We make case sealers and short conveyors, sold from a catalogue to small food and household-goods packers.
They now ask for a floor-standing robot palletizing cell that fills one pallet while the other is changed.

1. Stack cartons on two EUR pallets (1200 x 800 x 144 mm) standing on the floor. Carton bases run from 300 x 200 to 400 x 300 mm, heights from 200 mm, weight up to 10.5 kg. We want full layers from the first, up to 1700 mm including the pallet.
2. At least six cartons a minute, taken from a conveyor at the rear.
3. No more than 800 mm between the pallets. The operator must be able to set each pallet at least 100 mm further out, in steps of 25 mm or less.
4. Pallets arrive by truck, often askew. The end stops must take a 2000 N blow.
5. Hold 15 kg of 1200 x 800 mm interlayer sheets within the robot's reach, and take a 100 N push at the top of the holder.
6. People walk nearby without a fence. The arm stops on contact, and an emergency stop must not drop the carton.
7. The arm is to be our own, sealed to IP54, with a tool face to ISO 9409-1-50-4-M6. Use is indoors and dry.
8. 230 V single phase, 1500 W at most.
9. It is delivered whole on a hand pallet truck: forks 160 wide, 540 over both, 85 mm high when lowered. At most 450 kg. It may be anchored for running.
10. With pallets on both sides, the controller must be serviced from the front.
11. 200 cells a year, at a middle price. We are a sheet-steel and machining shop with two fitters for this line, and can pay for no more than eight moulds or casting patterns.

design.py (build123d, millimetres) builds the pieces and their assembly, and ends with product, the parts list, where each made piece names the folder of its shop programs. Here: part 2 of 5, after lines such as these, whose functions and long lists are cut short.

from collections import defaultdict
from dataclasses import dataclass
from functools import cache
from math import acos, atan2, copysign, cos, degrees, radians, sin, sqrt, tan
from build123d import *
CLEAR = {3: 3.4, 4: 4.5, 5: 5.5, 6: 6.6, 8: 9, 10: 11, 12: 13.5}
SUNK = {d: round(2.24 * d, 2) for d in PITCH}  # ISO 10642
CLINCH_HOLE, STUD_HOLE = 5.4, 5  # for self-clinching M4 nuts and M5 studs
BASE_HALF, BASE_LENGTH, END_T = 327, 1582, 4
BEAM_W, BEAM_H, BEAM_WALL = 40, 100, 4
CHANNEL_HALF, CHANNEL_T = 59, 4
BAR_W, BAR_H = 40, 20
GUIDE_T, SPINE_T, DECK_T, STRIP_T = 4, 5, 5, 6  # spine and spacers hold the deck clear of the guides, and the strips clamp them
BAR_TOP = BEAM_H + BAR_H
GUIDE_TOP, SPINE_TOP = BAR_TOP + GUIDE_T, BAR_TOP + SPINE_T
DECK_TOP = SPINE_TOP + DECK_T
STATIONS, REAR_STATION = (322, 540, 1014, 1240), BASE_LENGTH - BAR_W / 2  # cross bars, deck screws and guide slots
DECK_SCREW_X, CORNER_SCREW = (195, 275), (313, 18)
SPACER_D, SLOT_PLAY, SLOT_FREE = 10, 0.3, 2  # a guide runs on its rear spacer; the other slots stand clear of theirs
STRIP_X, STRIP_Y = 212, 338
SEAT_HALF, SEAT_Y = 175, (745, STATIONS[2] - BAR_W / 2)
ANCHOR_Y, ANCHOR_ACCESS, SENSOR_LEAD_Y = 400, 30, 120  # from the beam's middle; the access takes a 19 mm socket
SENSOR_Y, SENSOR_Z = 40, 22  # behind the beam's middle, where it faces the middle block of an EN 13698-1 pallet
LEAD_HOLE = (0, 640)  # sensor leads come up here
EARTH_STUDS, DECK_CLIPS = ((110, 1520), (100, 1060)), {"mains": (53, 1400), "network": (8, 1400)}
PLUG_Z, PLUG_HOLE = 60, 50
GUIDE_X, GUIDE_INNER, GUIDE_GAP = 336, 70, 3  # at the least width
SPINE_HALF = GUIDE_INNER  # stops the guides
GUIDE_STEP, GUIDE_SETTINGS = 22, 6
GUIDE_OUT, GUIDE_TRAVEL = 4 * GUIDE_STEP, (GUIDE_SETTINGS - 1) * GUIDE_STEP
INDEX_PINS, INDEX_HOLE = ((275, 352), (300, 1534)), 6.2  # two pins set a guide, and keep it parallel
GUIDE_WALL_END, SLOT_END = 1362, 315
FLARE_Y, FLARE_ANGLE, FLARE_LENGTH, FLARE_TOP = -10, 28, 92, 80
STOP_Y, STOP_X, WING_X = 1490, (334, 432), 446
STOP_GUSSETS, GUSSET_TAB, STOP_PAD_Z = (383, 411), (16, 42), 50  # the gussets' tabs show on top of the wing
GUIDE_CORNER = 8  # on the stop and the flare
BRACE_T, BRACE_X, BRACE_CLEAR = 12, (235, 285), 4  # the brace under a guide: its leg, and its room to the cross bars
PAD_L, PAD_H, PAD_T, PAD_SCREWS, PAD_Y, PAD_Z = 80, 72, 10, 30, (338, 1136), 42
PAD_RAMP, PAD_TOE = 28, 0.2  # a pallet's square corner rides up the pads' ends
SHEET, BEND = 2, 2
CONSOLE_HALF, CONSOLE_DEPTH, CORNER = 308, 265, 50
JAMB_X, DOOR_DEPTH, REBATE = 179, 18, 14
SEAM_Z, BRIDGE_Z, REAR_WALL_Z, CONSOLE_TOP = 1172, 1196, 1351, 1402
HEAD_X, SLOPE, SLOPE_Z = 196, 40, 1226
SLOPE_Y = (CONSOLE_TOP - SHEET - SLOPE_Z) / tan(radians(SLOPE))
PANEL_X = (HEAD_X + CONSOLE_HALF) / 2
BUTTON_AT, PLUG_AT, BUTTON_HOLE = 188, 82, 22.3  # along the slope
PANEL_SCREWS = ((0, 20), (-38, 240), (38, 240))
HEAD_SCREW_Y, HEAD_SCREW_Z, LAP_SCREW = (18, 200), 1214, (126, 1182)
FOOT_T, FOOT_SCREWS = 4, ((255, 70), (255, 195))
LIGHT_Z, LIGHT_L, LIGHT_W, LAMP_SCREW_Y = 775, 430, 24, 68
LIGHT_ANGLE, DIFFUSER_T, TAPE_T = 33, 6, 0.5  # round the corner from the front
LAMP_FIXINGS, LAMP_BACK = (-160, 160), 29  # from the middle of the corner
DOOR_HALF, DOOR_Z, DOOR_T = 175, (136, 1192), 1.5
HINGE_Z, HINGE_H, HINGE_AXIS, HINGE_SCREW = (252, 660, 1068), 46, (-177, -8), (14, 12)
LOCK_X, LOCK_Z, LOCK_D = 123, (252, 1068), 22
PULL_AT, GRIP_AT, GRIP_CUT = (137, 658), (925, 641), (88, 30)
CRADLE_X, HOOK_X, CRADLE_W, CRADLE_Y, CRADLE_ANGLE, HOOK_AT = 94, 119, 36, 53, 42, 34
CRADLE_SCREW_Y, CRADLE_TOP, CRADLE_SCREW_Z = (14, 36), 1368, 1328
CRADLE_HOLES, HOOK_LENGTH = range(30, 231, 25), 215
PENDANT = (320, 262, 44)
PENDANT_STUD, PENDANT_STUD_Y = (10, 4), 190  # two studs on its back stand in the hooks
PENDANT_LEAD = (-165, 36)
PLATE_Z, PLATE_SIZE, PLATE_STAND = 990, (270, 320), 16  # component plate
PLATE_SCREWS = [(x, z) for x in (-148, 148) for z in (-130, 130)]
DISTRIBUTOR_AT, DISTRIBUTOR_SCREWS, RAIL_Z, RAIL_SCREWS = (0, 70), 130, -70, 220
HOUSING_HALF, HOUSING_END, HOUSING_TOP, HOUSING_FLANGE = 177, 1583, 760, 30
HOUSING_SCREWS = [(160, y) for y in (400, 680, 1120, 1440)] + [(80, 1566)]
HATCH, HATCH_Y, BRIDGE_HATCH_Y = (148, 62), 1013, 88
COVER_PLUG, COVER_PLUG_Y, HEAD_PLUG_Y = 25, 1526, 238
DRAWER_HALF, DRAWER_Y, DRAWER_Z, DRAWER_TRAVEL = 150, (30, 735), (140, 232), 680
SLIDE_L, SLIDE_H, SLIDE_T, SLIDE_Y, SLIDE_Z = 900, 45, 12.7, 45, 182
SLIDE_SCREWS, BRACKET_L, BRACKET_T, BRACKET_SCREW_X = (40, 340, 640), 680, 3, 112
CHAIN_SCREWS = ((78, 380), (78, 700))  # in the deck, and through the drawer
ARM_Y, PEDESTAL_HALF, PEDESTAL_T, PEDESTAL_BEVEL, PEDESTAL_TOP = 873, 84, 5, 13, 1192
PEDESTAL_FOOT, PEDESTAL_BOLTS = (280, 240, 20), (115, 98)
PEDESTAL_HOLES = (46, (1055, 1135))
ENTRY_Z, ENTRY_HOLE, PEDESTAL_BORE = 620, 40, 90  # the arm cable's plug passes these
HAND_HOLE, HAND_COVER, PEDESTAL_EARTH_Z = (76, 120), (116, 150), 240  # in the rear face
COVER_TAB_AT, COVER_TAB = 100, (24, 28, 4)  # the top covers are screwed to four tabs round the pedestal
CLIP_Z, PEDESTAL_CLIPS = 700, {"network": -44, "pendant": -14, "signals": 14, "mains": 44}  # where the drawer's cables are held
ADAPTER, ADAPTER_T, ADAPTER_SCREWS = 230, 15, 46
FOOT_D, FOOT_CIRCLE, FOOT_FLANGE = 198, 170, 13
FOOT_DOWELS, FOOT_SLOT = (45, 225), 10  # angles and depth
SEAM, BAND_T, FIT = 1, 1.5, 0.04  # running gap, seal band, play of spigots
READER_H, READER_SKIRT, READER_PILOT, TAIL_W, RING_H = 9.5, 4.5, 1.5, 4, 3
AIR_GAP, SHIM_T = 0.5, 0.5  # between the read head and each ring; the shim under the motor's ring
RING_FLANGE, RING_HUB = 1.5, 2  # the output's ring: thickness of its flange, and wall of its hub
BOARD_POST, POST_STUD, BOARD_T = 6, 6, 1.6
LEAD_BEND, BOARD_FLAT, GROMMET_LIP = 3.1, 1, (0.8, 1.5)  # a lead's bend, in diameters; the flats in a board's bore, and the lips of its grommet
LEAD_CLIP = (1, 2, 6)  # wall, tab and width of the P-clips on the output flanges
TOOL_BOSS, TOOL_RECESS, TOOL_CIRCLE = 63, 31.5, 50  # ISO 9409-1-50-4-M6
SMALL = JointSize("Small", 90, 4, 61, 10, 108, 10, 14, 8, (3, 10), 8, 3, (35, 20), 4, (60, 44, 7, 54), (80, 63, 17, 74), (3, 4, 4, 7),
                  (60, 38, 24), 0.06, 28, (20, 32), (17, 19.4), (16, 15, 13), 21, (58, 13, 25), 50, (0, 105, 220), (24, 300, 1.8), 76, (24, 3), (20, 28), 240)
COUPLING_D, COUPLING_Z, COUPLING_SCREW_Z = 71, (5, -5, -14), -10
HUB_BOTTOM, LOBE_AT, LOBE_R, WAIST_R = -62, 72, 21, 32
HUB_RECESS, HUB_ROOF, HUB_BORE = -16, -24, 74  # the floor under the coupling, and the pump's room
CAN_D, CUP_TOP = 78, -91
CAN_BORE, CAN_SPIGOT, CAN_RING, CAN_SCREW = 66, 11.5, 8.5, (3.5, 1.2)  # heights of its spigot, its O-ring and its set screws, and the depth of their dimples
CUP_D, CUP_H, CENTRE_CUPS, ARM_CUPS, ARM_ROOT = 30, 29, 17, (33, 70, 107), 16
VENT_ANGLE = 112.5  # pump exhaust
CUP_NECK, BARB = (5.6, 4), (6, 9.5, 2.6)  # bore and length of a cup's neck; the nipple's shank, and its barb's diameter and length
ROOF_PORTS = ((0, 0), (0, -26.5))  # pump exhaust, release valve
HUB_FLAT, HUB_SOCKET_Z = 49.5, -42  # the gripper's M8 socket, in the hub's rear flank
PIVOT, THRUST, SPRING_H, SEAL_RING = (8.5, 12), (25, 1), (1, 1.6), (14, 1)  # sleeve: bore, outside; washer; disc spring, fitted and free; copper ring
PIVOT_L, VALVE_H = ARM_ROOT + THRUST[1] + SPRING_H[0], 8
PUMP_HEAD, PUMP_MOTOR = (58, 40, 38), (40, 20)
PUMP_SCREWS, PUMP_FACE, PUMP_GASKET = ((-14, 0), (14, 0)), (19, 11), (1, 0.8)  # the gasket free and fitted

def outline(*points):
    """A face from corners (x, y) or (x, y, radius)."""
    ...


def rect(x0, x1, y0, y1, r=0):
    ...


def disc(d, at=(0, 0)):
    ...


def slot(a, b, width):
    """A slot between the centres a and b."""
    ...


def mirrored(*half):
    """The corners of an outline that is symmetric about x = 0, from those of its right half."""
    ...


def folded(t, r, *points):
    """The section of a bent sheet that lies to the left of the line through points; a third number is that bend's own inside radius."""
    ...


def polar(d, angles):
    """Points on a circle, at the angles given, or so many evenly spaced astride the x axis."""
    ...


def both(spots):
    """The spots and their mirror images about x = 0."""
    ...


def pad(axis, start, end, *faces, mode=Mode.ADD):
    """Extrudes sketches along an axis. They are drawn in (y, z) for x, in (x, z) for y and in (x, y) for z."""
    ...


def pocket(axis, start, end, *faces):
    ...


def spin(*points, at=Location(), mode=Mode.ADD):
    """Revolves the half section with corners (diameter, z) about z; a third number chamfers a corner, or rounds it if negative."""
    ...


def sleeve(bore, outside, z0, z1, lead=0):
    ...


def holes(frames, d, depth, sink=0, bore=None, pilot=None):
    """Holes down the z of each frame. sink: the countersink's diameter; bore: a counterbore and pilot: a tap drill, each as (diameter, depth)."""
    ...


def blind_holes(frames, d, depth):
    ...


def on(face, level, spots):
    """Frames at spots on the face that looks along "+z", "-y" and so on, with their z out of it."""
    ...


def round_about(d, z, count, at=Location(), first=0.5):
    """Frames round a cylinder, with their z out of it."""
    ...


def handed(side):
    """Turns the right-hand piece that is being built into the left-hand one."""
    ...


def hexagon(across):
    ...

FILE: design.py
@cache
def make_output_ring(j):
    """Its nose stands on the tail bearing's inner ring, which sets the air gap; its hub is bonded to the output tube there. The thin flange turns clear of the board's fuse and pins."""
    journal, outside = j.tube[1], j.post_circle - 16
    hub, back, top = journal + 2 * RING_HUB, AIR_GAP + RING_FLANGE, AIR_GAP + RING_H
    with BuildPart() as ring:
        spin((journal, 0, 0.2), (journal + 2.4, 0), (journal + 2.4, AIR_GAP), (outside, AIR_GAP, 0.3), (outside, back, 0.3), (hub, back), (hub, top, 0.3), (journal, top))
    return ring.part


@cache
def make_cable_bush(j):
    """Keeps cables off the edge of the output flange; its collar lies on z = 0."""
    _, journal, bore = j.tube
    with BuildPart() as bush:
        spin((bore, 1, -0.5), (journal + 3, 1), (journal + 3, 0), (journal - 0.2, 0), (journal - 0.2, -1.4, 0.3), (bore, -1.4))
    return bush.part


@cache
def make_post(length):
    with BuildPart() as post:
        pad("z", 0, length, hexagon(5))
        pad("z", -POST_STUD, 0, disc(3))
        pocket("z", 1, length, disc(3))
    return post.part


def board_notches(j):
    """Ways past the drive board's rim, as (angle, width): for the arm's power cores, for its bus lead, and for the joint's own leads."""
    return ((17, 15), (-14, 10), (300, 24)) if j is SMALL else ((29, 18), (0, 10), (282, 26))


def board_bore(j):
    """Its flats keep the lead grommet from turning."""
    half = j.tube[0] / 2 - BOARD_FLAT
    return disc(j.tube[0]) & rect(-j.board, j.board, -half, half)


@cache
def make_board(j):
    with BuildPart() as board:
        pad("z", 0, BOARD_T, disc(j.board) - board_bore(j))
        pocket("z", 0, BOARD_T, *[Rot(0, 0, angle) * rect(j.board / 2 - 6, j.board, -width / 2, width / 2, 2) for angle, width in board_notches(j)])
        holes(on("+z", BOARD_T, polar(j.post_circle, j.posts)), 3.2, BOARD_T)
    return board.part


@cache
def make_lead_grommet(j):
    """Slit, and drawn as it grips the three leads where they turn down the hollow shaft; z = 0 is the board's underside."""
    (lip, high), bore = GROMMET_LIP, j.tube[0]
    with BuildPart() as grommet:
        pad("z", 0, BOARD_T, board_bore(j))
        spin((0, BOARD_T), (bore + 2 * lip, BOARD_T), (bore + 2 * lip, BOARD_T + high, 0.5), (0, BOARD_T + high))
        spin((0, 0), (bore + 2 * lip, 0), (bore - 2 * BOARD_FLAT, -high), (0, -high))
        for strand in range(len(STRANDS)):
            d, (pin, corner) = core(j, strand, "tube"), [p - Vector(0, 0, j.z_board) for p in over_bore(j, strand)]
            with BuildLine() as lead:
                FilletPolyline(pin, corner, corner - Vector(0, 0, 5 * d), radius=LEAD_BEND * d)
            sweep(Plane(pin, z_dir=corner - pin) * disc(d), lead.line, mode=Mode.SUBTRACT)
    return grommet.part


def clip_eye(d):
    """How far the middle of a bundle lies beside its clip's screw, and how high."""
    return d / 2 + LEAD_CLIP[2], d / 2 + LEAD_CLIP[0]


@cache
def make_lead_clip(d):
    """Nylon P-clip, about its screw; the leads run along y."""
    (wall, tab, wide), (aside, high) = LEAD_CLIP, clip_eye(d)
    with BuildPart() as clip:
        pad("y", -wide / 2, wide / 2, disc(d + 2 * wall, (-aside, high)))
        pad("z", 0, tab, outline((-aside, -wide / 2), (wide / 2, -wide / 2, 2), (wide / 2, wide / 2, 2), (-aside, wide / 2)) - disc(3.2))
        pocket("y", -wide / 2, wide / 2, disc(d, (-aside, high)))
    return clip.part


# ================================================================ gripper
LOBES = polar(2 * LOBE_AT, 4)


@cache
def make_coupling():
    top, shoulder, end = COUPLING_Z
    with BuildPart() as coupling:
        spin((12, 0, 0.5), (TOOL_BOSS + 0.08, 0), (TOOL_BOSS + 0.08, top, 0.5), (COUPLING_D, top, 0.5), (COUPLING_D, shoulder, 0.5), (TOOL_BOSS - FIT, shoulder),
             (TOOL_BOSS - FIT, end, 0.5), (36, end, 0.5), (36, -4), (12, -4))
        holes(on("-z", end, polar(TOOL_CIRCLE, 4)), CLEAR[6], -end, bore=(10.5, 7))
        holes(on("+z", 0, polar(TOOL_CIRCLE, [0])), 5.98, 4.5, pilot=(5.8, 5.2))
        holes(round_about(TOOL_BOSS, COUPLING_SCREW_Z, 4, Rot(0, 0, VENT_ANGLE), first=0), 2.5, 16)  # the hub's vent finds one, however it is put on
        holes(round_about(TOOL_BOSS + 1, COUPLING_SCREW_Z, 4, first=0), 3, 16)
    return coupling.part


def hub_outline():
    """Four round lobes with hollow flanks between them."""
    corners = []
    for a in range(45, 360, 90):
        lobe = [(LOBE_AT - 51, -LOBE_R, 0), (LOBE_AT + LOBE_R, -LOBE_R, LOBE_R), (LOBE_AT + LOBE_R, LOBE_R, LOBE_R)]
        for (x, y, r), radius in zip(lobe, (WAIST_R + 18, LOBE_R, LOBE_R)):
            corners.append((x * cos(radians(a)) - y * sin(radians(a)), x * sin(radians(a)) + y * cos(radians(a)), radius))
    return outline(*corners)


def hub_flank():
    """The hub's outline, with a flat for the socket."""
    return hub_outline() - rect(-16, 16, HUB_FLAT, LOBE_AT + LOBE_R, 10)


@cache
def hub_blank():
    rim, shoulder = 2 * (LOBE_AT + LOBE_R + 1), COUPLING_Z[1]
    with BuildPart() as blank:
        spin((0, HUB_ROOF), (HUB_BORE, HUB_ROOF), (HUB_BORE, HUB_BOTTOM, 0.8), (rim, HUB_BOTTOM), (rim, -35), (168, -31, -20), (116, -29, -40), (COUPLING_D, -19), (COUPLING_D, shoulder, 0.5),
             (TOOL_BOSS, shoulder, 0.4), (TOOL_BOSS, HUB_RECESS), (0, HUB_RECESS))
    return blank.part


def hub_airways():
    """From the hub's bore up to the top of each hollow screw's hole."""
    return [Rot(0, 0, a) * Pos(HUB_BORE / 2 - 2, 0, HUB_BOTTOM + CAN_SPIGOT + 3) * Rot(0, -105, 0) for a in range(45, 360, 90)]


def can_screws(d):
    """The four set screws that hold the can in the hub, on a diameter."""
    return round_about(d, HUB_BOTTOM + CAN_SCREW[0], 4, first=0)


@cache
def make_hub():
    with BuildPart() as hub:
        add(hub_blank())
        pad("z", HUB_BOTTOM - 1, 0, hub_flank(), mode=Mode.INTERSECT)
        holes(round_about(COUPLING_D - 0.4, COUPLING_SCREW_Z, 4, first=0), CLEAR[3], 5, sink=SUNK[3])
        # air ways and the seats of can, pump and valve
        holes(on("-z", HUB_BOTTOM, LOBES), 8, 14, pilot=(7, 26))  # M8 x 1
        holes(on("+y", HUB_FLAT, [(0, HUB_SOCKET_Z)]), 8, 14)  # M8 x 1
        holes([Rot(0, 0, VENT_ANGLE) * Pos(COUPLING_D / 2, 0, COUPLING_SCREW_Z) * Rot(0, 90, 0)], 2.5, 5)
        holes(hub_airways(), 4, LOBE_AT - HUB_BORE / 2 + 3)
        holes(can_screws(2 * HUB_FLAT + 3), 3, HUB_FLAT + 2 - HUB_BORE / 2)
        for spots, d in ((ROOF_PORTS[:1], 4.5), (ROOF_PORTS[1:], 5), (PUMP_SCREWS, CLEAR[3])):
            holes(on("+z", HUB_RECESS, spots), d, HUB_RECESS - HUB_ROOF)
        # lightening holes in the underside
        for lobe in (Rot(0, 0, a) * Pos(LOBE_AT, 0) for a in range(45, 360, 90)):
            blind_holes([lobe * f for f in on("-z", HUB_BOTTOM, polar(28, range(-125, 126, 50)))], 10, 22)
            blind_holes([lobe * f for f in on("-z", HUB_BOTTOM, [(-22, -11), (-22, 11)])], 12, 29)
    return hub.part


@cache
def make_can():
    """Its set screws stand in dimples, on the open side of the O-ring."""
    top, spigot, groove, ring = HUB_BOTTOM + CAN_SPIGOT, HUB_BORE - 0.1, HUB_BORE - 3.2, HUB_BOTTOM + CAN_RING
    with BuildPart() as can:
        spin((0, CUP_TOP), (CAN_D, CUP_TOP, 0.5), (CAN_D, HUB_BOTTOM), (spigot, HUB_BOTTOM), (spigot, ring - 1.35), (groove, ring - 1.35), (groove, ring + 1.35),
             (spigot, ring + 1.35), (spigot, top, 0.5), (CAN_BORE, top, 0.5), (CAN_BORE, CUP_TOP + 5), (0, CUP_TOP + 5))
        blind_holes(can_screws(spigot), 3.1, CAN_SCREW[1])
        holes(on("-z", CUP_TOP, both([(CENTRE_CUPS, CENTRE_CUPS), (CENTRE_CUPS, -CENTRE_CUPS)])), 5, 5)
    return can.part


@cache
def make_gripper_arm():
    """Printed with its air way; the origin is on the pivot, at the hub's underside."""
    low, tip, root = CUP_TOP - HUB_BOTTOM, ARM_CUPS[-1] + 13, -ARM_ROOT
    with BuildPart() as arm:
        pad("y", -22, 22, outline((-22, 0), (30, 0, 40), (72, low + 11, 50), (tip + 1, low + 10), (tip + 1, low), (58, low, 30), (26, root, 20), (-22, root)))
        pad("z", low - 1, 1, outline((-19, -21, 19), (tip, -12, 11), (tip, 12, 11), (-19, 21, 19)), mode=Mode.INTERSECT)
        pad("z", low, root + 4, disc(13, (ARM_CUPS[0], 0)))
        # air way, seal seats and insert holes
        bore, middle = PIVOT[1] + 0.3, root / 2
        spin((0, 1), (17, 1), (17, -1.5), (bore, -1.5), (bore, middle + 4), (17, middle + 2), (17, middle - 2), (bore, middle - 4), (bore, root + 2.4), (15.2, root + 2.4),
             (15.2, root - 1), (0, root - 1), mode=Mode.SUBTRACT)
        pocket("y", -2, 2, folded(3, 10, (3, -9.5), (28, -9.5), (66, low + 5), (ARM_CUPS[-1] + 2, low + 5)))
        for x, top in zip(ARM_CUPS, (-9, low + 7, low + 7)):
            spin((0, low - 1), (6, low - 1), (6, low + 4.5), (4.4, low + 4.5), (4.4, top), (0, top), at=Pos(x, 0), mode=Mode.SUBTRACT)
    return arm.part


@cache
def make_flow_valve():
    """Shuts when its cup is uncovered. M5 stem above, a barbed nipple for the cup below."""
    (shank, barb, long), neck = BARB, -VALVE_H - CUP_NECK[1]
    with BuildPart() as valve:
        spin((2.5, 4), (5, 4), (5, 0), (11, 0), (11, -VALVE_H), (shank, -VALVE_H), (shank, neck), (barb, neck), (barb, neck - 0.4), (5, neck - long), (2.5, neck - long))
    return valve.part


@cache
def make_cup():
    """Its neck is stretched over the valve's barb, and hangs on the barb's square shoulder."""
    bore, neck, room = CUP_NECK[0], -VALVE_H - CUP_NECK[1], BARB[1] + 0.3
    with BuildPart() as cup:
        spin((bore, -VALVE_H), (17, -VALVE_H), (18, -14), (CUP_D - 1, -19, -1), (19, -23.5, -1), (CUP_D, 0.6 - CUP_H), (CUP_D, -CUP_H), (CUP_D - 2, -CUP_H),
             (15, -23.5), (24, -19), (14, -15), (room, -14.3), (room, neck), (bore, neck))
    return cup.part


@cache
def make_pivot_sleeve():
    """The hollow screw clamps it to the hub, so that no screw load goes through the printed arm. z = 0 lies on the hub."""
    with BuildPart() as pivot:
        sleeve(*PIVOT, -PIVOT_L, 0, 0.4)
        holes(on("+x", PIVOT[1] / 2, [(0, -ARM_ROOT / 2)]), 3, PIVOT[1])
    return pivot.part


@cache
def make_disc_spring():
    """Pressed from its free height to the fitted one, where it gives 590 N."""
    bore, t, high = PIVOT[1] + 0.2, 0.7, SPRING_H[0] + 0.3
    with BuildPart() as spring:
        spin((bore, 0), (bore + 1, 0), (THRUST[0], high - t), (THRUST[0], high), (THRUST[0] - 1, high), (bore, t))
    return spring.part


@cache
def make_hollow_screw():
    cross = ARM_ROOT / 2 - PIVOT_L - SEAL_RING[1]
    with BuildPart() as screw:
        pad("z", 0, 4, hexagon(14))
        spin((0, 0), (8, 0), (8, cross + 4), (6.5, cross + 3), (6.5, cross - 3), (8, cross - 4), (8, -30, 0.5), (0, -30))
        pocket("z", -30, cross + 2, disc(4))
        pocket("x", -5, 5, disc(3, (0, cross)))
    return screw.part


def pump_face():
    long, wide = PUMP_FACE
    return rect(-long, long, -wide, wide, 4)


@cache
def make_pump_gasket():
    """Seals the exhaust's and the screws' holes in the hub's roof from the vacuum."""
    with BuildPart() as gasket:
        pad("z", 0, PUMP_GASKET[0], pump_face())
        holes(on("+z", PUMP_GASKET[0], PUMP_SCREWS), CLEAR[3], PUMP_GASKET[0])
        holes([Pos(0, 0, PUMP_GASKET[0])], 4.5, PUMP_GASKET[0])
    return gasket.part


@cache
def make_pump():
    """Two opposed diaphragms of 32 with a stroke of 3.2 sweep 17 l/min at 3400 rpm. The flat motor hangs below, the inlet filter stands at the side and the exhaust nipple on top."""
    long, wide, high = PUMP_HEAD
    with BuildPart() as pump:
        pad("z", -high, 0, rect(-long / 2, long / 2, -wide / 2, wide / 2, 7))
        pad("z", -high - PUMP_MOTOR[1], -high, disc(PUMP_MOTOR[0]))
        pad("z", 0, 5, disc(4.4) - disc(3))
        pad("y", wide / 2, wide / 2 + 6, disc(12, (12, -10)) - disc(5, (12, -10)))
        holes(on("+z", 0, PUMP_SCREWS), 3, 9)
    return pump.part


@cache
def make_release_valve():
    """M5 nose; its own seal lies under its shoulder."""
    with BuildPart() as valve:
        spin((0, 4.5), (5, 4.5), (5, 0), (12, 0), (12, -28, 0.5), (0, -28))
    return valve.part


@cache
def make_tool_socket():
    """IEC 61076-2-104, M8; its own seal lies under its collar."""
    with BuildPart() as socket:
        spin((0, -10), (8, -10, 0.5), (8, 0), (8, 9, 0.5), (0, 9))
        pad("z", 0, 2, hexagon(10))
    return socket.part


@cache
def make_tool_plug():
    """Angled; the lead leaves along x."""
    with BuildPart() as plug:
        spin((8, 2.5), (10, 2.5, 0.4), (10, 19, 1), (0, 19), (0, 9), (8, 9))
        pad("x", 0, 15, disc(7, (0, 14)))
    return plug.part


# ================================================================ base frame
BARS = sorted((*STATIONS, SEAT_Y[0] - BAR_W / 2, REAR_STATION))
DECK_SCREWS = both([(DECK_SCREW_X[0], y) for y in (*STATIONS, REAR_STATION)] + [(DECK_SCREW_X[1], STATIONS[0])])
STRIP_SCREWS = [(DECK_SCREW_X[1], y) for y in (*STATIONS[1:], REAR_STATION)]
ANCHORS = [(BASE_HALF - BEAM_W / 2, BASE_LENGTH / 2 + way * ANCHOR_Y) for way in (-1, 1)]
PEDESTAL_SCREWS = both([(PEDESTAL_BOLTS[0], ARM_Y + way * PEDESTAL_BOLTS[1]) for way in (-1, 1)])
PAD_HALF = PEDESTAL_FOOT[0] / 2 + 5  # the spine's pad under the pedestal


@cache
def make_side_beam():
    with BuildPart() as beam:
        section = rect(-BEAM_W / 2, BEAM_W / 2, 0, BEAM_H, 2 * BEAM_WALL) - rect(BEAM_WALL - BEAM_W / 2, BEAM_W / 2 - BEAM_WALL, BEAM_WALL, BEAM_H - BEAM_WALL, BEAM_WALL)
        pad("y", -BASE_LENGTH / 2, BASE_LENGTH / 2, section)
        anchors = [(0, -ANCHOR_Y), (0, ANCHOR_Y)]  # for the site's M12 floor anchors
        holes(on("+z", BEAM_H, anchors), ANCHOR_ACCESS, 6)
        holes(on("-z", 0, anchors), CLEAR[12], 6)
        holes(on("+z", BEAM_H, [(0, -SENSOR_LEAD_Y), (0, SENSOR_LEAD_Y)]), 16, 6)
        holes(on("+x", BEAM_W / 2, both([(SENSOR_Y, SENSOR_Z)])), 18, 6)  # M18 x 1, one for either side of the platform
    return beam.part


@cache
def make_centre_channel():
    with BuildPart() as channel:
        pad("y", 0, BASE_LENGTH, folded(CHANNEL_T, CHANNEL_T, (-CHANNEL_HALF, BEAM_H), (-CHANNEL_HALF, 0), (CHANNEL_HALF, 0), (CHANNEL_HALF, BEAM_H)))
    return channel.part


@cache
def make_end_plate():
    inner = BASE_HALF - BEAM_W
    with BuildPart() as plate:
        edge = mirrored((CHANNEL_HALF, 0, 8), (CHANNEL_HALF, BEAM_H, 12), (inner, BEAM_H, 12), (inner, 0, 6), (BASE_HALF, 0, 6), (BASE_HALF, SPINE_TOP))
        pad("y", 0, END_T, outline(*edge) - disc(PLUG_HOLE, (0, PLUG_Z)))
    return plate.part


@cache
def make_plug():
    with BuildPart() as plug:
        spin((0, 2), (56, 2, -1), (56, 0), (PLUG_HOLE, 0), (PLUG_HOLE, -END_T), (PLUG_HOLE + 1, -END_T), (PLUG_HOLE - 1, -9), (PLUG_HOLE - 4, -9), (PLUG_HOLE - 4, 0), (0, 0))
    return plug.part


@cache
def make_cross_bar():
    """Bars and pedestal seat are drilled and tapped in one jig, once the frame is welded."""
    with BuildPart() as bar:
        pad("x", -BASE_HALF + 5, BASE_HALF - 5, rect(-BAR_W / 2, BAR_W / 2, 0, BAR_H))
        holes(on("+z", BAR_H, both([(x, 0) for x in DECK_SCREW_X])), 6, BAR_H)
    return bar.part


@cache
def make_seat():
    with BuildPart() as seat:
        pad("z", 0, BAR_H, rect(-SEAT_HALF, SEAT_HALF, *SEAT_Y, 5))
        holes(on("+z", BAR_H, PEDESTAL_SCREWS), 12, BAR_H)
    return seat.part


@cache
def make_spine():
    with BuildPart() as spine:
        edge = mirrored((SPINE_HALF, 0), (SPINE_HALF, SEAT_Y[0] + 5, 4), (PAD_HALF, SEAT_Y[0] + 5, 4), (PAD_HALF, SEAT_Y[1], 4), (SPINE_HALF, SEAT_Y[1], 4), (SPINE_HALF, BASE_LENGTH))
        pad("z", 0, SPINE_T, outline(*edge))
        pocket("z", 0, SPINE_T, disc(40, LEAD_HOLE), *[disc(15, p) for p in PEDESTAL_SCREWS])
    return spine.part


@cache
def make_deck():
    with BuildPart() as deck:
        pad("z", 0, DECK_T, outline(*mirrored((BASE_HALF, -END_T, 4), (BASE_HALF, STRIP_Y), (STRIP_X, STRIP_Y, 3), (STRIP_X, BASE_LENGTH + END_T))))
        holes(on("+z", DECK_T, DECK_SCREWS), CLEAR[6], DECK_T, sink=SUNK[6])
        holes(on("+z", DECK_T, both([CORNER_SCREW])), 5, DECK_T)  # spare fixing points
        # under console and housing
        pocket("z", 0, DECK_T, disc(32, LEAD_HOLE), *[disc(CLEAR[12], p) for p in PEDESTAL_SCREWS])
        holes(on("+z", DECK_T, both(FOOT_SCREWS)), 6, DECK_T)
        holes(on("+z", DECK_T, [*both(HOUSING_SCREWS), *both([(BRACKET_SCREW_X, SLIDE_Y + y) for y in SLIDE_SCREWS]), *both(CHAIN_SCREWS[:1]), *EARTH_STUDS, *DECK_CLIPS.values()]), 5, DECK_T)
    return deck.part


@cache
def make_deck_strip(side):
    end = BASE_LENGTH - 0.5
    with BuildPart() as strip:
        pad("z", 0, STRIP_T, outline((STRIP_X + 0.5, STRIP_Y + 0.5, 3), (BASE_HALF, STRIP_Y + 0.5), (BASE_HALF, end, 4), (STRIP_X + 0.5, end)))
        holes(on("+z", STRIP_T, STRIP_SCREWS), CLEAR[6], STRIP_T, sink=SUNK[6])
        holes(on("+z", STRIP_T, INDEX_PINS), INDEX_HOLE, STRIP_T)
        holes(on("+z", STRIP_T, ANCHORS), ANCHOR_ACCESS, STRIP_T)  # drill and socket reach the floor anchors here; flush black plugs shut them
        handed(side)
    return strip.part


@cache
def make_anchor_plug():
    with BuildPart() as plug:
        spin((0, 0), (ANCHOR_ACCESS + 0.6, 0), (ANCHOR_ACCESS + 0.6, 1 - STRIP_T, 0.8), (ANCHOR_ACCESS - 3, 1 - STRIP_T), (ANCHOR_ACCESS - 3, -1.5), (0, -1.5))
    return plug.part


@cache
def make_index_pin():
    """ISO 2341 A, 6 x 16."""
    with BuildPart() as pin:
        spin((0, -16), (6, -16, 1), (6, 0), (10, 0), (10, 2, 0.6), (0, 2))
    return pin.part


def pad_frames():
    """The four pads on the right-hand guide, their z out of its faces."""
    ahead = Vector(-sin(radians(FLARE_ANGLE)), -cos(radians(FLARE_ANGLE)))
    flare = Plane(Vector(GUIDE_X, FLARE_Y, PAD_Z) + ahead * (FLARE_LENGTH - PAD_L / 2 - 2), x_dir=ahead, z_dir=(-ahead.Y, ahead.X, 0)).location
    return [flare, *on("+x", GUIDE_X, [(y, PAD_Z) for y in PAD_Y]), *on("-y", STOP_Y, [(sum(STOP_X) / 2, STOP_PAD_Z)])]


PAD_HOLES = [Pos(way * PAD_SCREWS / 2, 0) for way in (-1, 1)]


@cache
def make_guide(side):
    t, turn = GUIDE_T, 2 * GUIDE_T
    edge, end = GUIDE_X - turn, BASE_LENGTH - 2
    tip = (GUIDE_X - FLARE_LENGTH * sin(radians(FLARE_ANGLE)), FLARE_Y - FLARE_LENGTH * cos(radians(FLARE_ANGLE)))
    with BuildPart() as guide:
        top = outline((GUIDE_INNER, 2), (edge, 2), (edge, GUIDE_WALL_END), (edge - 6, GUIDE_WALL_END), (edge - 6, STOP_Y + turn + 6, 5), (STOP_X[0], STOP_Y + turn + 6),
                      (STOP_X[0], STOP_Y + turn), (STOP_X[1], STOP_Y + turn), (STOP_X[1], STOP_Y + turn + 6), (WING_X, STOP_Y + turn + 6, 5), (WING_X, end, 25), (GUIDE_INNER, end),
                      (GUIDE_INNER, SEAT_Y[1] + 4, 5), (PAD_HALF + 5, SEAT_Y[1] + 4, 5), (PAD_HALF + 5, SEAT_Y[0], 5), (GUIDE_INNER, SEAT_Y[0], 5))
        pad("z", BAR_TOP, GUIDE_TOP, top)
        pad("y", 2, GUIDE_WALL_END, folded(t, t, (GUIDE_X, GUIDE_GAP), (GUIDE_X, GUIDE_TOP), (edge - 1, GUIDE_TOP)))
        pad("z", GUIDE_GAP, FLARE_TOP, folded(t, t, tip, (GUIDE_X, FLARE_Y), (GUIDE_X, 4)))
        pad("x", *STOP_X, folded(t, t, (STOP_Y + turn + 1, GUIDE_TOP), (STOP_Y, GUIDE_TOP), (STOP_Y, GUIDE_GAP)))
        middle, stop = BASE_LENGTH / 2, sum(STOP_X) / 2
        pocket("x", edge, GUIDE_X, outline((middle - 70, 0), (middle + 70, 0), (middle + 54, 38, 8), (middle - 54, 38, 8)))  # the sensor looks through here
        pocket("y", STOP_Y, STOP_Y + t, rect(stop - 19, stop + 19, 99, 108, 4))
        pocket("y", STOP_Y, STOP_Y + t, rect(*STOP_X, 0, STOP_PAD_Z) - rect(*STOP_X, GUIDE_GAP, GUIDE_TOP, GUIDE_CORNER))
        flare = pad_frames()[0] * Pos(PAD_L / 2 + 2, 0)
        corners = rect(-2 * GUIDE_CORNER, 1, -PAD_Z, PAD_Z) - rect(-PAD_L, 0, PAD_Z - FLARE_TOP, PAD_Z - GUIDE_GAP, GUIDE_CORNER)
        extrude(flare * corners, t + 1, both=True, mode=Mode.SUBTRACT)
        inner = DECK_SCREW_X[0] - GUIDE_TRAVEL - SPACER_D / 2
        for y, outer, play in [*[(y, SLOT_END, SLOT_FREE) for y in STATIONS], (REAR_STATION, DECK_SCREW_X[1] + SPACER_D / 2, SLOT_PLAY)]:
            pocket("z", BAR_TOP, GUIDE_TOP, rect(inner, outer, y - (SPACER_D + play) / 2, y + (SPACER_D + play) / 2, (SPACER_D + play) / 2))
        holes(on("+z", GUIDE_TOP, [(x - k * GUIDE_STEP, y) for x, y in INDEX_PINS for k in range(GUIDE_SETTINGS)]), INDEX_HOLE, t)
        # over the floor anchors at the two widest settings
        pocket("z", BAR_TOP, GUIDE_TOP, *[slot((x - GUIDE_TRAVEL, y), (x - GUIDE_OUT, y), ANCHOR_ACCESS) for x, y in ANCHORS])
        pocket("z", BAR_TOP, GUIDE_TOP, *[rect(x - t / 2 - 0.2, x + t / 2 + 0.2, STOP_Y + t + GUSSET_TAB[0] - 0.2, STOP_Y + t + GUSSET_TAB[1] + 0.2) for x in STOP_GUSSETS])
        holes([frame * at for frame in pad_frames() for at in PAD_HOLES], 6, t)
        handed(side)
    return guide.part


@cache
def make_stop_gusset():
    """Braces a pallet stop against its wing; x runs back from the stop, y down from the wing's underside is negative."""
    first, last = GUSSET_TAB
    with BuildPart() as gusset:
        pad("z", -GUIDE_T / 2, GUIDE_T / 2, outline((0, -100), (12, -100), (80, -12), (80, 0), (last, 0), (last, GUIDE_T), (first, GUIDE_T), (first, 0), (6, 0), (0, -6)))
    return gusset.part

@cache
def make_stop_brace():
    """Welded under a guide from its wall to the inner gusset, so that a blow on the stop goes into the frame's last two bars. The left-hand one is turned over."""
    (inner, outer), wall, gusset, bars = BRACE_X, GUIDE_X - 2 * GUIDE_T - 2, STOP_GUSSETS[0] - GUIDE_T / 2, BASE_HALF - 5 + BRACE_CLEAR
    front, neck, pins = STATIONS[-1] + BAR_W / 2 + BRACE_CLEAR, STOP_Y + 2 * GUIDE_T + 10, INDEX_PINS[1][1] - 7
    bar, end = REAR_STATION - BAR_W / 2 - BRACE_CLEAR, BASE_LENGTH - 8
    with BuildPart() as brace:
        pad("z", 0, BRACE_T, outline((inner, front, 6), (wall, front, 6), (wall, GUIDE_WALL_END - 20, 6), (outer, GUIDE_WALL_END + 20, 20), (outer, neck - 50, 20), (wall - 8, neck, 10),
                                     (gusset, neck), (gusset, end), (bars, end, 4), (bars, bar, 3), (INDEX_PINS[1][0] + 12, bar, 4), (INDEX_PINS[1][0] + 4, pins, 4), (inner, pins, 6)))
    return brace.part


@cache
def make_pad():
    top = PAD_L / 2 - (PAD_T - PAD_TOE) / tan(radians(PAD_RAMP))
    with BuildPart() as block:
        pad("z", 0, PAD_T, rect(-PAD_L / 2, PAD_L / 2, -PAD_H / 2, PAD_H / 2, 12))
        chamfer(block.faces().sort_by(Axis.Z)[-1].edges(), 7)
        pocket("y", -PAD_H / 2, PAD_H / 2, *[outline((way * top, PAD_T), (way * PAD_L / 2, PAD_TOE), (way * PAD_L / 2, PAD_T)) for way in (-1, 1)])
        holes([at * Pos(0, 0, PAD_T - 0.5) for at in PAD_HOLES], CLEAR[6], PAD_T, sink=SUNK[6])
    return block.part


@cache
def make_sensor():
    with BuildPart() as sensor:
        pad("z", -22, 0, disc(18))
        pad("z", 0, 3.5, hexagon(22))
    return sensor.part


# ================================================================ pedestal
def pedestal_section(less):
    half, bevel = PEDESTAL_HALF - less, PEDESTAL_BEVEL - less * (1 - tan(radians(22.5)))
    return mirrored((half - bevel, -half, 5), (half, bevel - half, 5), (half, half - bevel, 5), (half - bevel, half, 5))


PEDESTAL_BOTTOM = DECK_TOP + PEDESTAL_FOOT[2]
ADAPTER_SPOTS = both([(ADAPTER_SCREWS, -ADAPTER_SCREWS), (ADAPTER_SCREWS, ADAPTER_SCREWS)])
HAND_Z = sum(PEDESTAL_HOLES[1]) / 2
HAND_SCREWS = both([(PEDESTAL_HOLES[0], z - HAND_Z) for z in PEDESTAL_HOLES[1]])
TAB_SCREWS = [(x, ARM_Y + y) for x, y in polar(2 * COVER_TAB_AT, range(0, 360, 90))]


@cache
def make_pedestal_half(rear=False):
    half, bevel, t = PEDESTAL_HALF, PEDESTAL_BEVEL, PEDESTAL_T
    across, heights = PEDESTAL_HOLES
    with BuildPart() as column:
        pad("z", PEDESTAL_BOTTOM, PEDESTAL_TOP, folded(t, t, (-half, 0), (-half, bevel - half), (bevel - half, -half), (half - bevel, -half), (half, bevel - half), (half, 0)))
        if rear:  # a hand reaches the arm's plug here
            pocket("y", -half, t - half, Pos(0, HAND_Z) * rect(-HAND_HOLE[0] / 2, HAND_HOLE[0] / 2, -HAND_HOLE[1] / 2, HAND_HOLE[1] / 2, 20))
            holes(on("-y", -half, [(0, PEDESTAL_EARTH_Z)]), 5, t)
        else:  # cable entry and clips
            holes(on("-y", -half, [(0, ENTRY_Z)]), ENTRY_HOLE, t)
            holes(on("-y", -half, [(x, CLIP_Z) for x in PEDESTAL_CLIPS.values()]), 5, t)
        holes(on("-y", -half, both([(across, z) for z in heights])), 6, t)
        for face, level in (("+x", half), ("-x", -half)):
            holes(on(face, level, [(-across, z) for z in heights]), 6, t)
    return column.part


@cache
def make_hand_cover():
    with BuildPart() as cover:
        pad("z", 0, SHEET, rect(-HAND_COVER[0] / 2, HAND_COVER[0] / 2, -HAND_COVER[1] / 2, HAND_COVER[1] / 2, 8))
        holes(on("+z", SHEET, HAND_SCREWS), CLEAR[6], SHEET)
    return cover.part


@cache
def make_cover_tab():
    wide, long, t = COVER_TAB
    with BuildPart() as tab:
        pad("z", -t, 0, outline((0, -wide / 2), (long, -wide / 2, 6), (long, wide / 2, 6), (0, wide / 2)))
        holes([Pos(COVER_TAB_AT - PEDESTAL_HALF, 0)], 4, t)
    return tab.part


@cache
def make_pedestal_foot():
    w, d, t = PEDESTAL_FOOT
    with BuildPart() as foot:
        pad("z", 0, t, rect(-w / 2, w / 2, -d / 2, d / 2, 10) - disc(100))
        holes(on("+z", t, [(x, y - ARM_Y) for x, y in PEDESTAL_SCREWS]), CLEAR[12], t)
    return foot.part


@cache
def make_gusset():
    with BuildPart() as gusset:
        pad("z", -3, 3, outline((8, 0), (50, 0), (50, 12), (12, 200), (0, 200), (0, 8)))
    return gusset.part


@cache
def make_pedestal_top():
    with BuildPart() as top:
        pad("z", -15, 0, outline(*pedestal_section(PEDESTAL_T + 0.2)) - disc(PEDESTAL_BORE))
        holes(on("+z", 0, ADAPTER_SPOTS), 10, 15)
    return top.part


@cache
def make_adapter():
    with BuildPart() as plate:
        pad("z", 0, ADAPTER_T, rect(-ADAPTER / 2, ADAPTER / 2, -ADAPTER / 2, ADAPTER / 2, 35))
        holes([Pos(0, 0, ADAPTER_T)], PEDESTAL_BORE, ADAPTER_T)
        holes(on("+z", ADAPTER_T - 0.3, ADAPTER_SPOTS), CLEAR[10], ADAPTER_T, sink=SUNK[10])
        holes(on("+z", ADAPTER_T, polar(FOOT_CIRCLE, range(0, 360, 90))), 8, ADAPTER_T)
        holes(on("+z", ADAPTER_T, polar(FOOT_CIRCLE, FOOT_DOWELS)), 7.98, ADAPTER_T)
    return plate.part


@cache
def make_base_connector():
    """M23 socket; it is screwed up into the floor of the arm's foot, which is z = 0."""
    with BuildPart() as connector:
        spin((0, -20), (23, -20, 0.6), (23, 0), (25, 0), (25, 9), (22, 9), (22, 16, 1), (0, 16))
        pad("z", -5, 0, hexagon(28))
    return connector.part


@cache
def make_base_plug():
    with BuildPart() as plug:
        spin((0, -20), (23, -20), (23, -8, 0.5), (28, -8, 1), (28, -28, 1), (25, -28), (25, -58), (18, -68), (0, -68))
    return plug.part


@cache
def make_earth_lug():
    with BuildPart() as lug:
        pad("z", 0, 1, outline((-5, 5, 5), (-5, -5, 5), (6, -5), (10, -2), (10, 2), (6, 5)) - disc(5.3))
        pad("x", 9, 18, disc(5, (0, 2.5)))
    return lug.part


# ================================================================ console
ROLL = CORNER - SHEET
LIGHT_FRAME = Pos(CONSOLE_HALF - CORNER, CORNER, LIGHT_Z) * Rot(0, 0, LIGHT_ANGLE) * Rot(90, 0, 0)  # z out through the corner, y up
LAMP_SCREWS = [(LAMP_SCREW_Y, LIGHT_Z + way * (LIGHT_L / 2 + 3)) for way in (-1, 1)]
SLOPE_FRAME = Pos(0, 0, SLOPE_Z) * Rot(SLOPE, 0, 0)  # the underside of the button panels, y up the slope
HINGE_SPOTS = [z + way * HINGE_SCREW[1] for z in HINGE_Z for way in (-1, 1)]


def light_slot(width, length=LIGHT_L):
    return slot((0, (width - length) / 2), (0, (length - width) / 2), width)


@cache
def make_column(side):
    jamb = [(JAMB_X - REBATE, DOOR_DEPTH), (JAMB_X, DOOR_DEPTH), (JAMB_X, 0)]
    with BuildPart() as column:
        pad("z", DECK_TOP, SEAM_Z, folded(SHEET, BEND, *jamb, (CONSOLE_HALF, 0, ROLL), (CONSOLE_HALF, CONSOLE_DEPTH, ROLL), (HOUSING_HALF - SHEET, CONSOLE_DEPTH)))
        pad("z", SEAM_Z, BRIDGE_Z, folded(SHEET, BEND, *jamb, (HEAD_X - 0.5, 0)))
        loft([LIGHT_FRAME * Pos(0, 0, z) * light_slot((LIGHT_W + 1.2) * z / (CORNER - 1.5), LIGHT_L + 1) for z in (CORNER - 6, CORNER + 1)], ruled=True, mode=Mode.SUBTRACT)
        holes(on("-y", 0, [(-HINGE_AXIS[0] + HINGE_SCREW[0], z) for z in HINGE_SPOTS]), CLEAR[5], SHEET)  # the door hangs on either side
        holes(on("+x", CONSOLE_HALF, LAMP_SCREWS), CLEAR[4], SHEET)
        handed(side)
    return column.part


@cache
def make_column_foot():
    outer, back = CONSOLE_HALF - SHEET, CONSOLE_DEPTH - SHEET
    with BuildPart() as foot:
        pad("z", 0, FOOT_T, outline((205, SHEET), (outer, SHEET, ROLL + 1), (outer, back, ROLL + 1), (205, back)))
        pocket("z", 0, FOOT_T, *[disc(7, p) for p in FOOT_SCREWS])
    return foot.part


@cache
def make_lap_strip():
    with BuildPart() as strip:
        pad("x", -SHEET, 0, rect(-55, 55, -36, 12, 3))
        holes(on("+x", 0, [(0, 0)]), CLINCH_HOLE, SHEET)
    return strip.part


@cache
def make_head(side):
    top = CONSOLE_TOP - SHEET
    with BuildPart() as solid:
        pad("z", SEAM_Z, top, outline((HEAD_X, 0, BEND + SHEET), (CONSOLE_HALF, 0, CORNER), (CONSOLE_HALF, CONSOLE_DEPTH, CORNER), (HEAD_X, CONSOLE_DEPTH)))
        add(SLOPE_FRAME * Solid.make_box(400, 500, 300, Plane((0, -50, 0))), mode=Mode.SUBTRACT)
    with BuildPart() as head:
        for wall in solid.faces().filter_by(lambda f: abs(f.normal_at().Z) < 0.01):
            add(Solid.thicken(wall, -SHEET))
        pocket("y", CONSOLE_DEPTH - SHEET - 0.4, CONSOLE_DEPTH - SHEET, rect(HEAD_X, HEAD_X + SHEET, SEAM_Z, top))
        holes(on("-x", HEAD_X, [(y, HEAD_SCREW_Z) for y in HEAD_SCREW_Y]), CLINCH_HOLE, SHEET)
        holes(on("+x", CONSOLE_HALF, [LAP_SCREW]), CLEAR[4], SHEET)
        handed(side)
    return head.part


@cache
def make_panel_seat():
    half = (CONSOLE_HALF - HEAD_X) / 2 - SHEET
    with BuildPart() as seat:
        pad("z", -3, 0, outline(*mirrored((12, 9), (half, 68), (half, 258))))
        pocket("z", -3, 0, slot((0, PLUG_AT), (0, BUTTON_AT), 50))
        holes(on("+z", 0, PANEL_SCREWS), 4, 3)
    return seat.part


@cache
def make_button_panel(side):
    top, x0, x1 = CONSOLE_TOP - SHEET, HEAD_X - 1, CONSOLE_HALF + 1
    front = SLOPE_FRAME * Pos(0, -6, 0)
    with BuildPart() as panel:
        pad("x", x0, x1, folded(SHEET, BEND, (front.position.Y, front.position.Z), (SLOPE_Y, top), (CONSOLE_DEPTH + 1, top)))
        extrude(front * Pos(0, 0, -1) * (rect(x0, x1 + 1, -1, 100) - outline((x0, 0, 3), (x1, 0, CORNER + 6), (x1, 200), (x0, 200))), 4, mode=Mode.SUBTRACT)
        back = CONSOLE_DEPTH + 1
        pocket("z", top - 1, CONSOLE_TOP + 1, rect(x0, x1 + 1, SLOPE_Y + 4, back + 1) - outline((x0, 100), (x1, 100), (x1, back, CORNER + 1), (x0, back, 3)))
        face = SLOPE_FRAME * Pos(PANEL_X, 0, SHEET)
        holes([face * Pos(0, y) for y in (PLUG_AT, BUTTON_AT)], BUTTON_HOLE, SHEET)
        holes([face * Pos(*p) for p in PANEL_SCREWS], CLEAR[4], SHEET)
        holes(on("+z", CONSOLE_TOP, [(PANEL_X, HEAD_PLUG_Y)]), COVER_PLUG, SHEET)
        handed(side)
    return panel.part


@cache
def make_button_body():
    with BuildPart() as button:
        spin((0, -34), (22, -34), (22, 0), (36, 0), (36, 13, 1), (30, 13), (30, 8), (0, 8))
    return button.part


@cache
def make_blank():
    with BuildPart() as blank:
        spin((0, -12), (22, -12), (22, 0), (26, 0), (26, 2.5, -1), (0, 2.5))
    return blank.part


HATCH_SCREWS = both([(HATCH[0] / 2 - 9, way * (HATCH[1] / 2 - 9)) for way in (-1, 1)])
BRIDGE_HATCH, COVER_HATCH = Pos(0, BRIDGE_HATCH_Y, BRIDGE_Z + SHEET) * Rot(0, 0, 90), Pos(0, HATCH_Y, SHEET)


def cut_hatch(at):
    extrude(at * rect(-55, 55, -15, 15, 8), -SHEET, mode=Mode.SUBTRACT)
    holes([at * Pos(*p) for p in HATCH_SCREWS], CLINCH_HOLE, SHEET)


@cache
def make_bridge():
    top = HEAD_SCREW_Z + 10
    with BuildPart() as bridge:
        pad("y", 0, CONSOLE_DEPTH - SHEET, folded(SHEET, BEND, (-HEAD_X, top), (-HEAD_X, BRIDGE_Z), (HEAD_X, BRIDGE_Z), (HEAD_X, top)))
        for face, level in (("+x", HEAD_X), ("-x", -HEAD_X)):
            holes(on(face, level, [(y, HEAD_SCREW_Z) for y in HEAD_SCREW_Y]), CLEAR[4], SHEET)
        holes(on("+z", BRIDGE_Z + SHEET, both([(CRADLE_X, y) for y in CRADLE_SCREW_Y])), CLINCH_HOLE, SHEET)
        cut_hatch(BRIDGE_HATCH)
        holes(on("+z", BRIDGE_Z + SHEET, [PENDANT_LEAD]), 20, SHEET)
    return bridge.part


@cache
def make_grommet(hole, sheet, bore):
    with BuildPart() as grommet:
        spin((bore, 2), (hole + 5, 2, -0.8), (hole + 5, 0), (hole, 0), (hole, -sheet), (hole + 2, -sheet), (hole - 1, -sheet - 3), (bore, -sheet - 3))
    return grommet.part


@cache
def make_rear_wall():
    x = HOUSING_HALF - SHEET
    with BuildPart() as wall:
        edge = mirrored((x, HOUSING_TOP + 2 * SHEET), (x, SEAM_Z + 1), (HEAD_X - 0.5, SEAM_Z + 1), (HEAD_X - 0.5, REAR_WALL_Z, 3))
        pad("y", CONSOLE_DEPTH - SHEET, CONSOLE_DEPTH, outline(*edge))
        holes(on("+y", CONSOLE_DEPTH, [(x, PLATE_Z + z) for x, z in PLATE_SCREWS] + both([(CRADLE_X, CRADLE_SCREW_Z)])), CLEAR[4], SHEET)
        holes(on("+y", CONSOLE_DEPTH, [(0, CRADLE_SCREW_Z - 6)]), CLEAR[6], SHEET)
    return wall.part


@cache
def make_component_plate():
    half, high, face = PLATE_SIZE[0] / 2, PLATE_SIZE[1] / 2, -PLATE_STAND - SHEET
    with BuildPart() as plate:
        pad("z", -high, high, folded(SHEET, BEND, (half + 22, 0), (half, 0), (half, -PLATE_STAND), (-half, -PLATE_STAND), (-half, 0), (-half - 22, 0)))
        holes(on("+y", 0, PLATE_SCREWS), CLINCH_HOLE, SHEET)
        holes(on("-y", face, both([(DISTRIBUTOR_SCREWS / 2, DISTRIBUTOR_AT[1]), (RAIL_SCREWS / 2, RAIL_Z)])), CLINCH_HOLE, SHEET)
    return plate.part


PORTS = [(x, y) for x in (-48, -24, 0, 24) for y in (-14, 14)]


@cache
def make_distributor():
    with BuildPart() as box:
        pad("z", 0, 18, rect(-75, 75, -28, 28, 8))
        pad("z", 18, 26, *[disc(14, p) - disc(9, p) for p in PORTS])
        pad("z", 18, 32, rect(40, 58, -10, 10, 3))
        holes(on("+z", 18, both([(DISTRIBUTOR_SCREWS / 2, 0)])), CLEAR[4], 18, bore=(8, 10))
    return box.part


@cache
def make_rail():
    with BuildPart() as rail:  # EN 60715, 35 x 7.5
        pad("x", -125, 125, folded(1, 0.8, (-17.5, 6.5), (-13.5, 6.5), (-13.5, 0), (13.5, 0), (13.5, 6.5), (17.5, 6.5)))
        holes(on("+z", 1, both([(RAIL_SCREWS / 2, 0)])), CLEAR[4], 1)
    return rail.part


@cache
def make_terminals():
    with BuildPart() as block:
        half = [(17.5, 7.5), (17.5, 6.5), (16.8, 6.5), (18.5, 3.5), (21, 3.5), (21, 9), (28, 9), (28, 30), (14, 44)]
        pad("x", -62, 62, outline(*mirrored(*half)))
        pocket("z", 40, 44, *[rect(x - 0.3, x + 0.3, -30, 30) for x in range(-55, 56, 10)])
    return block.part


@cache
def make_lamp_bracket():
    wall, turn = CONSOLE_HALF - SHEET, radians(LIGHT_ANGLE)
    knee = CORNER + (ROLL * sin(turn) - LAMP_BACK) / cos(turn)
    with BuildPart() as bracket:
        pad("z", -LIGHT_L / 2 - 13, LIGHT_L / 2 + 13, folded(SHEET, BEND, (wall - 52 * cos(turn), knee - 52 * sin(turn)), (wall, knee), (wall, LAMP_SCREW_Y + 12)))
        holes(on("+x", wall, [(y, z - LIGHT_Z) for y, z in LAMP_SCREWS]), CLINCH_HOLE, SHEET)
        holes([Pos(0, 0, -LIGHT_Z) * LIGHT_FRAME * Pos(0, y, LAMP_BACK) for y in LAMP_FIXINGS], CLEAR[4], SHEET)
    return bracket.part


@cache
def make_lamp():
    with BuildPart() as lamp:
        pad("z", 0, CORNER - DIFFUSER_T - TAPE_T - LAMP_BACK, rect(-12, 12, -LIGHT_L / 2 - 5, LIGHT_L / 2 + 5))
        holes(on("-z", 0, [(0, y) for y in LAMP_FIXINGS]), 4, 7)
    return lamp.part


@cache
def make_diffuser(thickness=DIFFUSER_T):
    with BuildPart() as diffuser:
        pad("z", 0, thickness, light_slot(LIGHT_W))
    return diffuser.part


@cache
def make_door():
    (z0, z1), t, half = DOOR_Z, DOOR_T, DOOR_HALF
    with BuildPart() as door:
        pad("z", z0 + 2 * t + 1, z1 - 2 * t - 1, folded(t, t, (-half, DOOR_DEPTH), (-half, 0), (half, 0), (half, DOOR_DEPTH)))
        pad("x", 2 * t + 1 - half, half - 2 * t - 1, folded(t, t, (DOOR_DEPTH, z1), (0, z1), (0, z0), (DOOR_DEPTH, z0)))
        pocket("y", 0, t, rect(PULL_AT[0] - GRIP_CUT[1] / 2, PULL_AT[0] + GRIP_CUT[1] / 2, PULL_AT[1] - GRIP_CUT[0] / 2, PULL_AT[1] + GRIP_CUT[0] / 2, 1))
        pocket("y", 0, t, *[disc(LOCK_D + 0.4, (LOCK_X, z)) & rect(LOCK_X - 10.1, LOCK_X + 10.1, z - 20, z + 20) for z in LOCK_Z])
        holes(on("-y", 0, [(HINGE_AXIS[0] + HINGE_SCREW[0], z) for z in HINGE_SPOTS]), CLEAR[5], t)
    return door.part


@cache
def make_hinge_leaf(way):
    """About the pin; way is -1 for the frame's leaf, which has the outer knuckles and the pin."""
    high, stand = HINGE_H / 2, -HINGE_AXIS[1]
    with BuildPart() as leaf:
        pad("z", -high, high, outline((0, 0), (way * 21, 0, 3), (way * 21, stand), (way * 2, stand), (0, 4)) - disc(14.2))
        if way < 0:
            for z0, z1 in ((-high, -11), (11, high)):
                pad("z", z0, z1, disc(14), rect(-9, 0, 0, 6))
            pad("z", -high, high, disc(6))
        else:
            pad("z", -10.95, 10.95, disc(14), rect(0, 9, 0, 6))
            pocket("z", -high, high, disc(6.06))
        holes(on("+y", stand, [(way * HINGE_SCREW[0], z) for z in (-HINGE_SCREW[1], HINGE_SCREW[1])]), 5, 7)
    return leaf.part


@cache
def make_lock_body():
    with BuildPart() as body:
        pad("z", -DOOR_DEPTH, 0, disc(LOCK_D) & rect(-10, 10, -12, 12))
        spin((0, 0), (28, 0), (28, 2), (24, 5), (0, 5))
        pocket("z", -DOOR_DEPTH, 5, disc(12.06))
        pocket("z", 0, 5, disc(18))
    return body.part


@cache
def make_lock_insert():
    with BuildPart() as insert:
        spin((0, -DOOR_DEPTH - SHEET), (12, -DOOR_DEPTH - SHEET), (12, 0), (17.6, 0), (17.6, 1.5), (0, 1.5))
        pad("z", 1.5, 4.5, disc(7), rect(-6, 6, -1, 1))
        pad("z", -DOOR_DEPTH - SHEET - 2.8, -DOOR_DEPTH - SHEET, rect(-4, 4, -4, 4))
        holes(on("-z", -DOOR_DEPTH - SHEET - 2.8, [(0, 0)]), 5, 10)
    return insert.part


@cache
def make_lock_cam():
    with BuildPart() as cam:
        pad("z", -3, 0, outline((-10, -10, 9), (50, -8, 5), (50, 8, 5), (-10, 10, 9)) - rect(-4.02, 4.02, -4.02, 4.02))
        pocket("x", 30, 50, *[outline((way * 4, 0), (way * 9, 0), (way * 9, -1.5)) for way in (-1, 1)])  # ramps that draw the door in
    return cam.part


@cache
def make_grip(sheet):
    long, wide = GRIP_CUT[0] / 2, GRIP_CUT[1] / 2
    with BuildPart() as grip:
        pad("z", 0, 2, rect(-long - 4, long + 4, -wide - 4, wide + 4, 3))
        pad("z", -14, 0, rect(0.1 - long, long - 0.1, 0.1 - wide, wide - 0.1, 2))
        pad("x", -12, 12, outline(*mirrored((wide + 0.4, -sheet), (wide - 0.1, -sheet - 5))))
        pocket("z", -12.5, 2, rect(1.5 - long, long - 1.5, 1.5 - wide, wide - 1.5, 2))
    return grip.part


CRADLE_FRAME = Pos(0, CRADLE_Y, BRIDGE_Z + 2 * SHEET) * Rot(CRADLE_ANGLE, 0, 0)  # on the strips, y up their slope


@cache
def make_cradle_strip():
    """Screwed down at both ends, so it bears a blow on the pendant's stop button."""
    level, wall = BRIDGE_Z + 2 * SHEET, CONSOLE_DEPTH - SHEET
    knee = CRADLE_Y + (CRADLE_TOP - level) / tan(radians(CRADLE_ANGLE))
    with BuildPart() as strip:
        pad("x", -CRADLE_W / 2, CRADLE_W / 2, folded(SHEET, BEND, (wall, CRADLE_SCREW_Z - 10), (wall, CRADLE_TOP), (knee, CRADLE_TOP), (CRADLE_Y, level), (3, level)))
        holes(on("+y", wall, [(0, CRADLE_SCREW_Z)]), CLINCH_HOLE, SHEET)
        holes(on("+z", level, [(0, y) for y in CRADLE_SCREW_Y]), CLEAR[4], SHEET)
        holes([CRADLE_FRAME * Pos(0, y) for y in CRADLE_HOLES], CLEAR[5], SHEET)  # for the hooks of other makes of pendant
    return strip.part


@cache
def make_cradle_hook():
    high = PENDANT[2] + 2 * SHEET + 1
    with BuildPart() as hook:
        pad("x", -CRADLE_W / 2, CRADLE_W / 2, folded(SHEET, BEND, (22, high), (0, high), (0, 0), (HOOK_LENGTH, 0)))
        pocket("z", 0, SHEET, slot((0, SHEET + PENDANT_STUD_Y), (0, SHEET + PENDANT_STUD_Y + 2), PENDANT_STUD[0] + 1))
    return hook.part


STOP_AT = (124, PENDANT[1] - 26)


@cache
def make_pendant():
    wide, long, thick = PENDANT
    with BuildPart() as pendant:
        pad("z", 0, thick, rect(-wide / 2, wide / 2, 0, long, 24))
        fillet(pendant.edges().filter_by(Axis.Z, reverse=True), 9)
        pocket("z", thick - 2, thick, rect(-126, 126, 26, long - 54, 2))
        pocket("z", thick - 10, thick, disc(22, STOP_AT))
        pad("z", -PENDANT_STUD[1], 0, *[disc(PENDANT_STUD[0], p) for p in both([(HOOK_X, PENDANT_STUD_Y)])])
    return pendant.part


@cache
def make_stop_button():
    with BuildPart() as button:
        spin((0, -10), (22, -10), (22, 6), (30, 6), (30, 22, -3), (0, 22))
    return button.part


# ================================================================ drawer and controller
SLIDE_X = DRAWER_HALF - SHEET - SLIDE_T  # the brackets' outer faces


@cache
def make_slide_bracket():
    """The right-hand one; the left-hand one is the same piece turned about."""
    with BuildPart() as bracket:
        pad("y", 0, BRACKET_L, folded(BRACKET_T, BRACKET_T, (BRACKET_SCREW_X - 12, DECK_TOP), (SLIDE_X, DECK_TOP), (SLIDE_X, SLIDE_Z + SLIDE_H / 2)))
        holes(on("-z", DECK_TOP, [(BRACKET_SCREW_X, y) for y in SLIDE_SCREWS]), CLEAR[5], BRACKET_T)
        holes(on("+x", SLIDE_X, [(y, SLIDE_Z) for y in SLIDE_SCREWS]), CLEAR[4], BRACKET_T)
    return bracket.part


@cache
def make_slide(inner):
    """A member of the ball slide, along y; the inner one is drawn with its balls and its stop lug."""
    high, lug = SLIDE_H / 2, SLIDE_L - 14
    with BuildPart() as member:
        if inner:
            pad("y", 0, SLIDE_L - 4, outline((7.5, 4 - high), (9, 1.55 - high), (10.5, 4 - high), (SLIDE_T, 4 - high), (SLIDE_T, high - 4), (10.5, high - 4), (9, high - 1.55), (7.5, high - 4)))
            pad("x", 4.2, 7.5, rect(lug, SLIDE_L - 4, -5, 5))
            holes(on("+x", SLIDE_T, [(y, 0) for y in SLIDE_SCREWS]), 4, 5.2)
        else:
            race = [(12, high), (12, high - 3.9), (10.5, high - 3.9), (9, high - 1.5), (7.5, high - 3.9), (3.5, high - 3.9)]
            pad("y", 0, SLIDE_L, outline((0, high), *race, *[(x, -z) for x, z in reversed(race)], (0, -high)))
            pad("x", 3.5, 7, rect(SLIDE_L - 4, SLIDE_L, -5, 5), rect(lug - DRAWER_TRAVEL - 6, lug - DRAWER_TRAVEL, -5, 5))
            holes(on("-x", 0, [(y, 0) for y in SLIDE_SCREWS]), 4, 3.5)
    return member.part
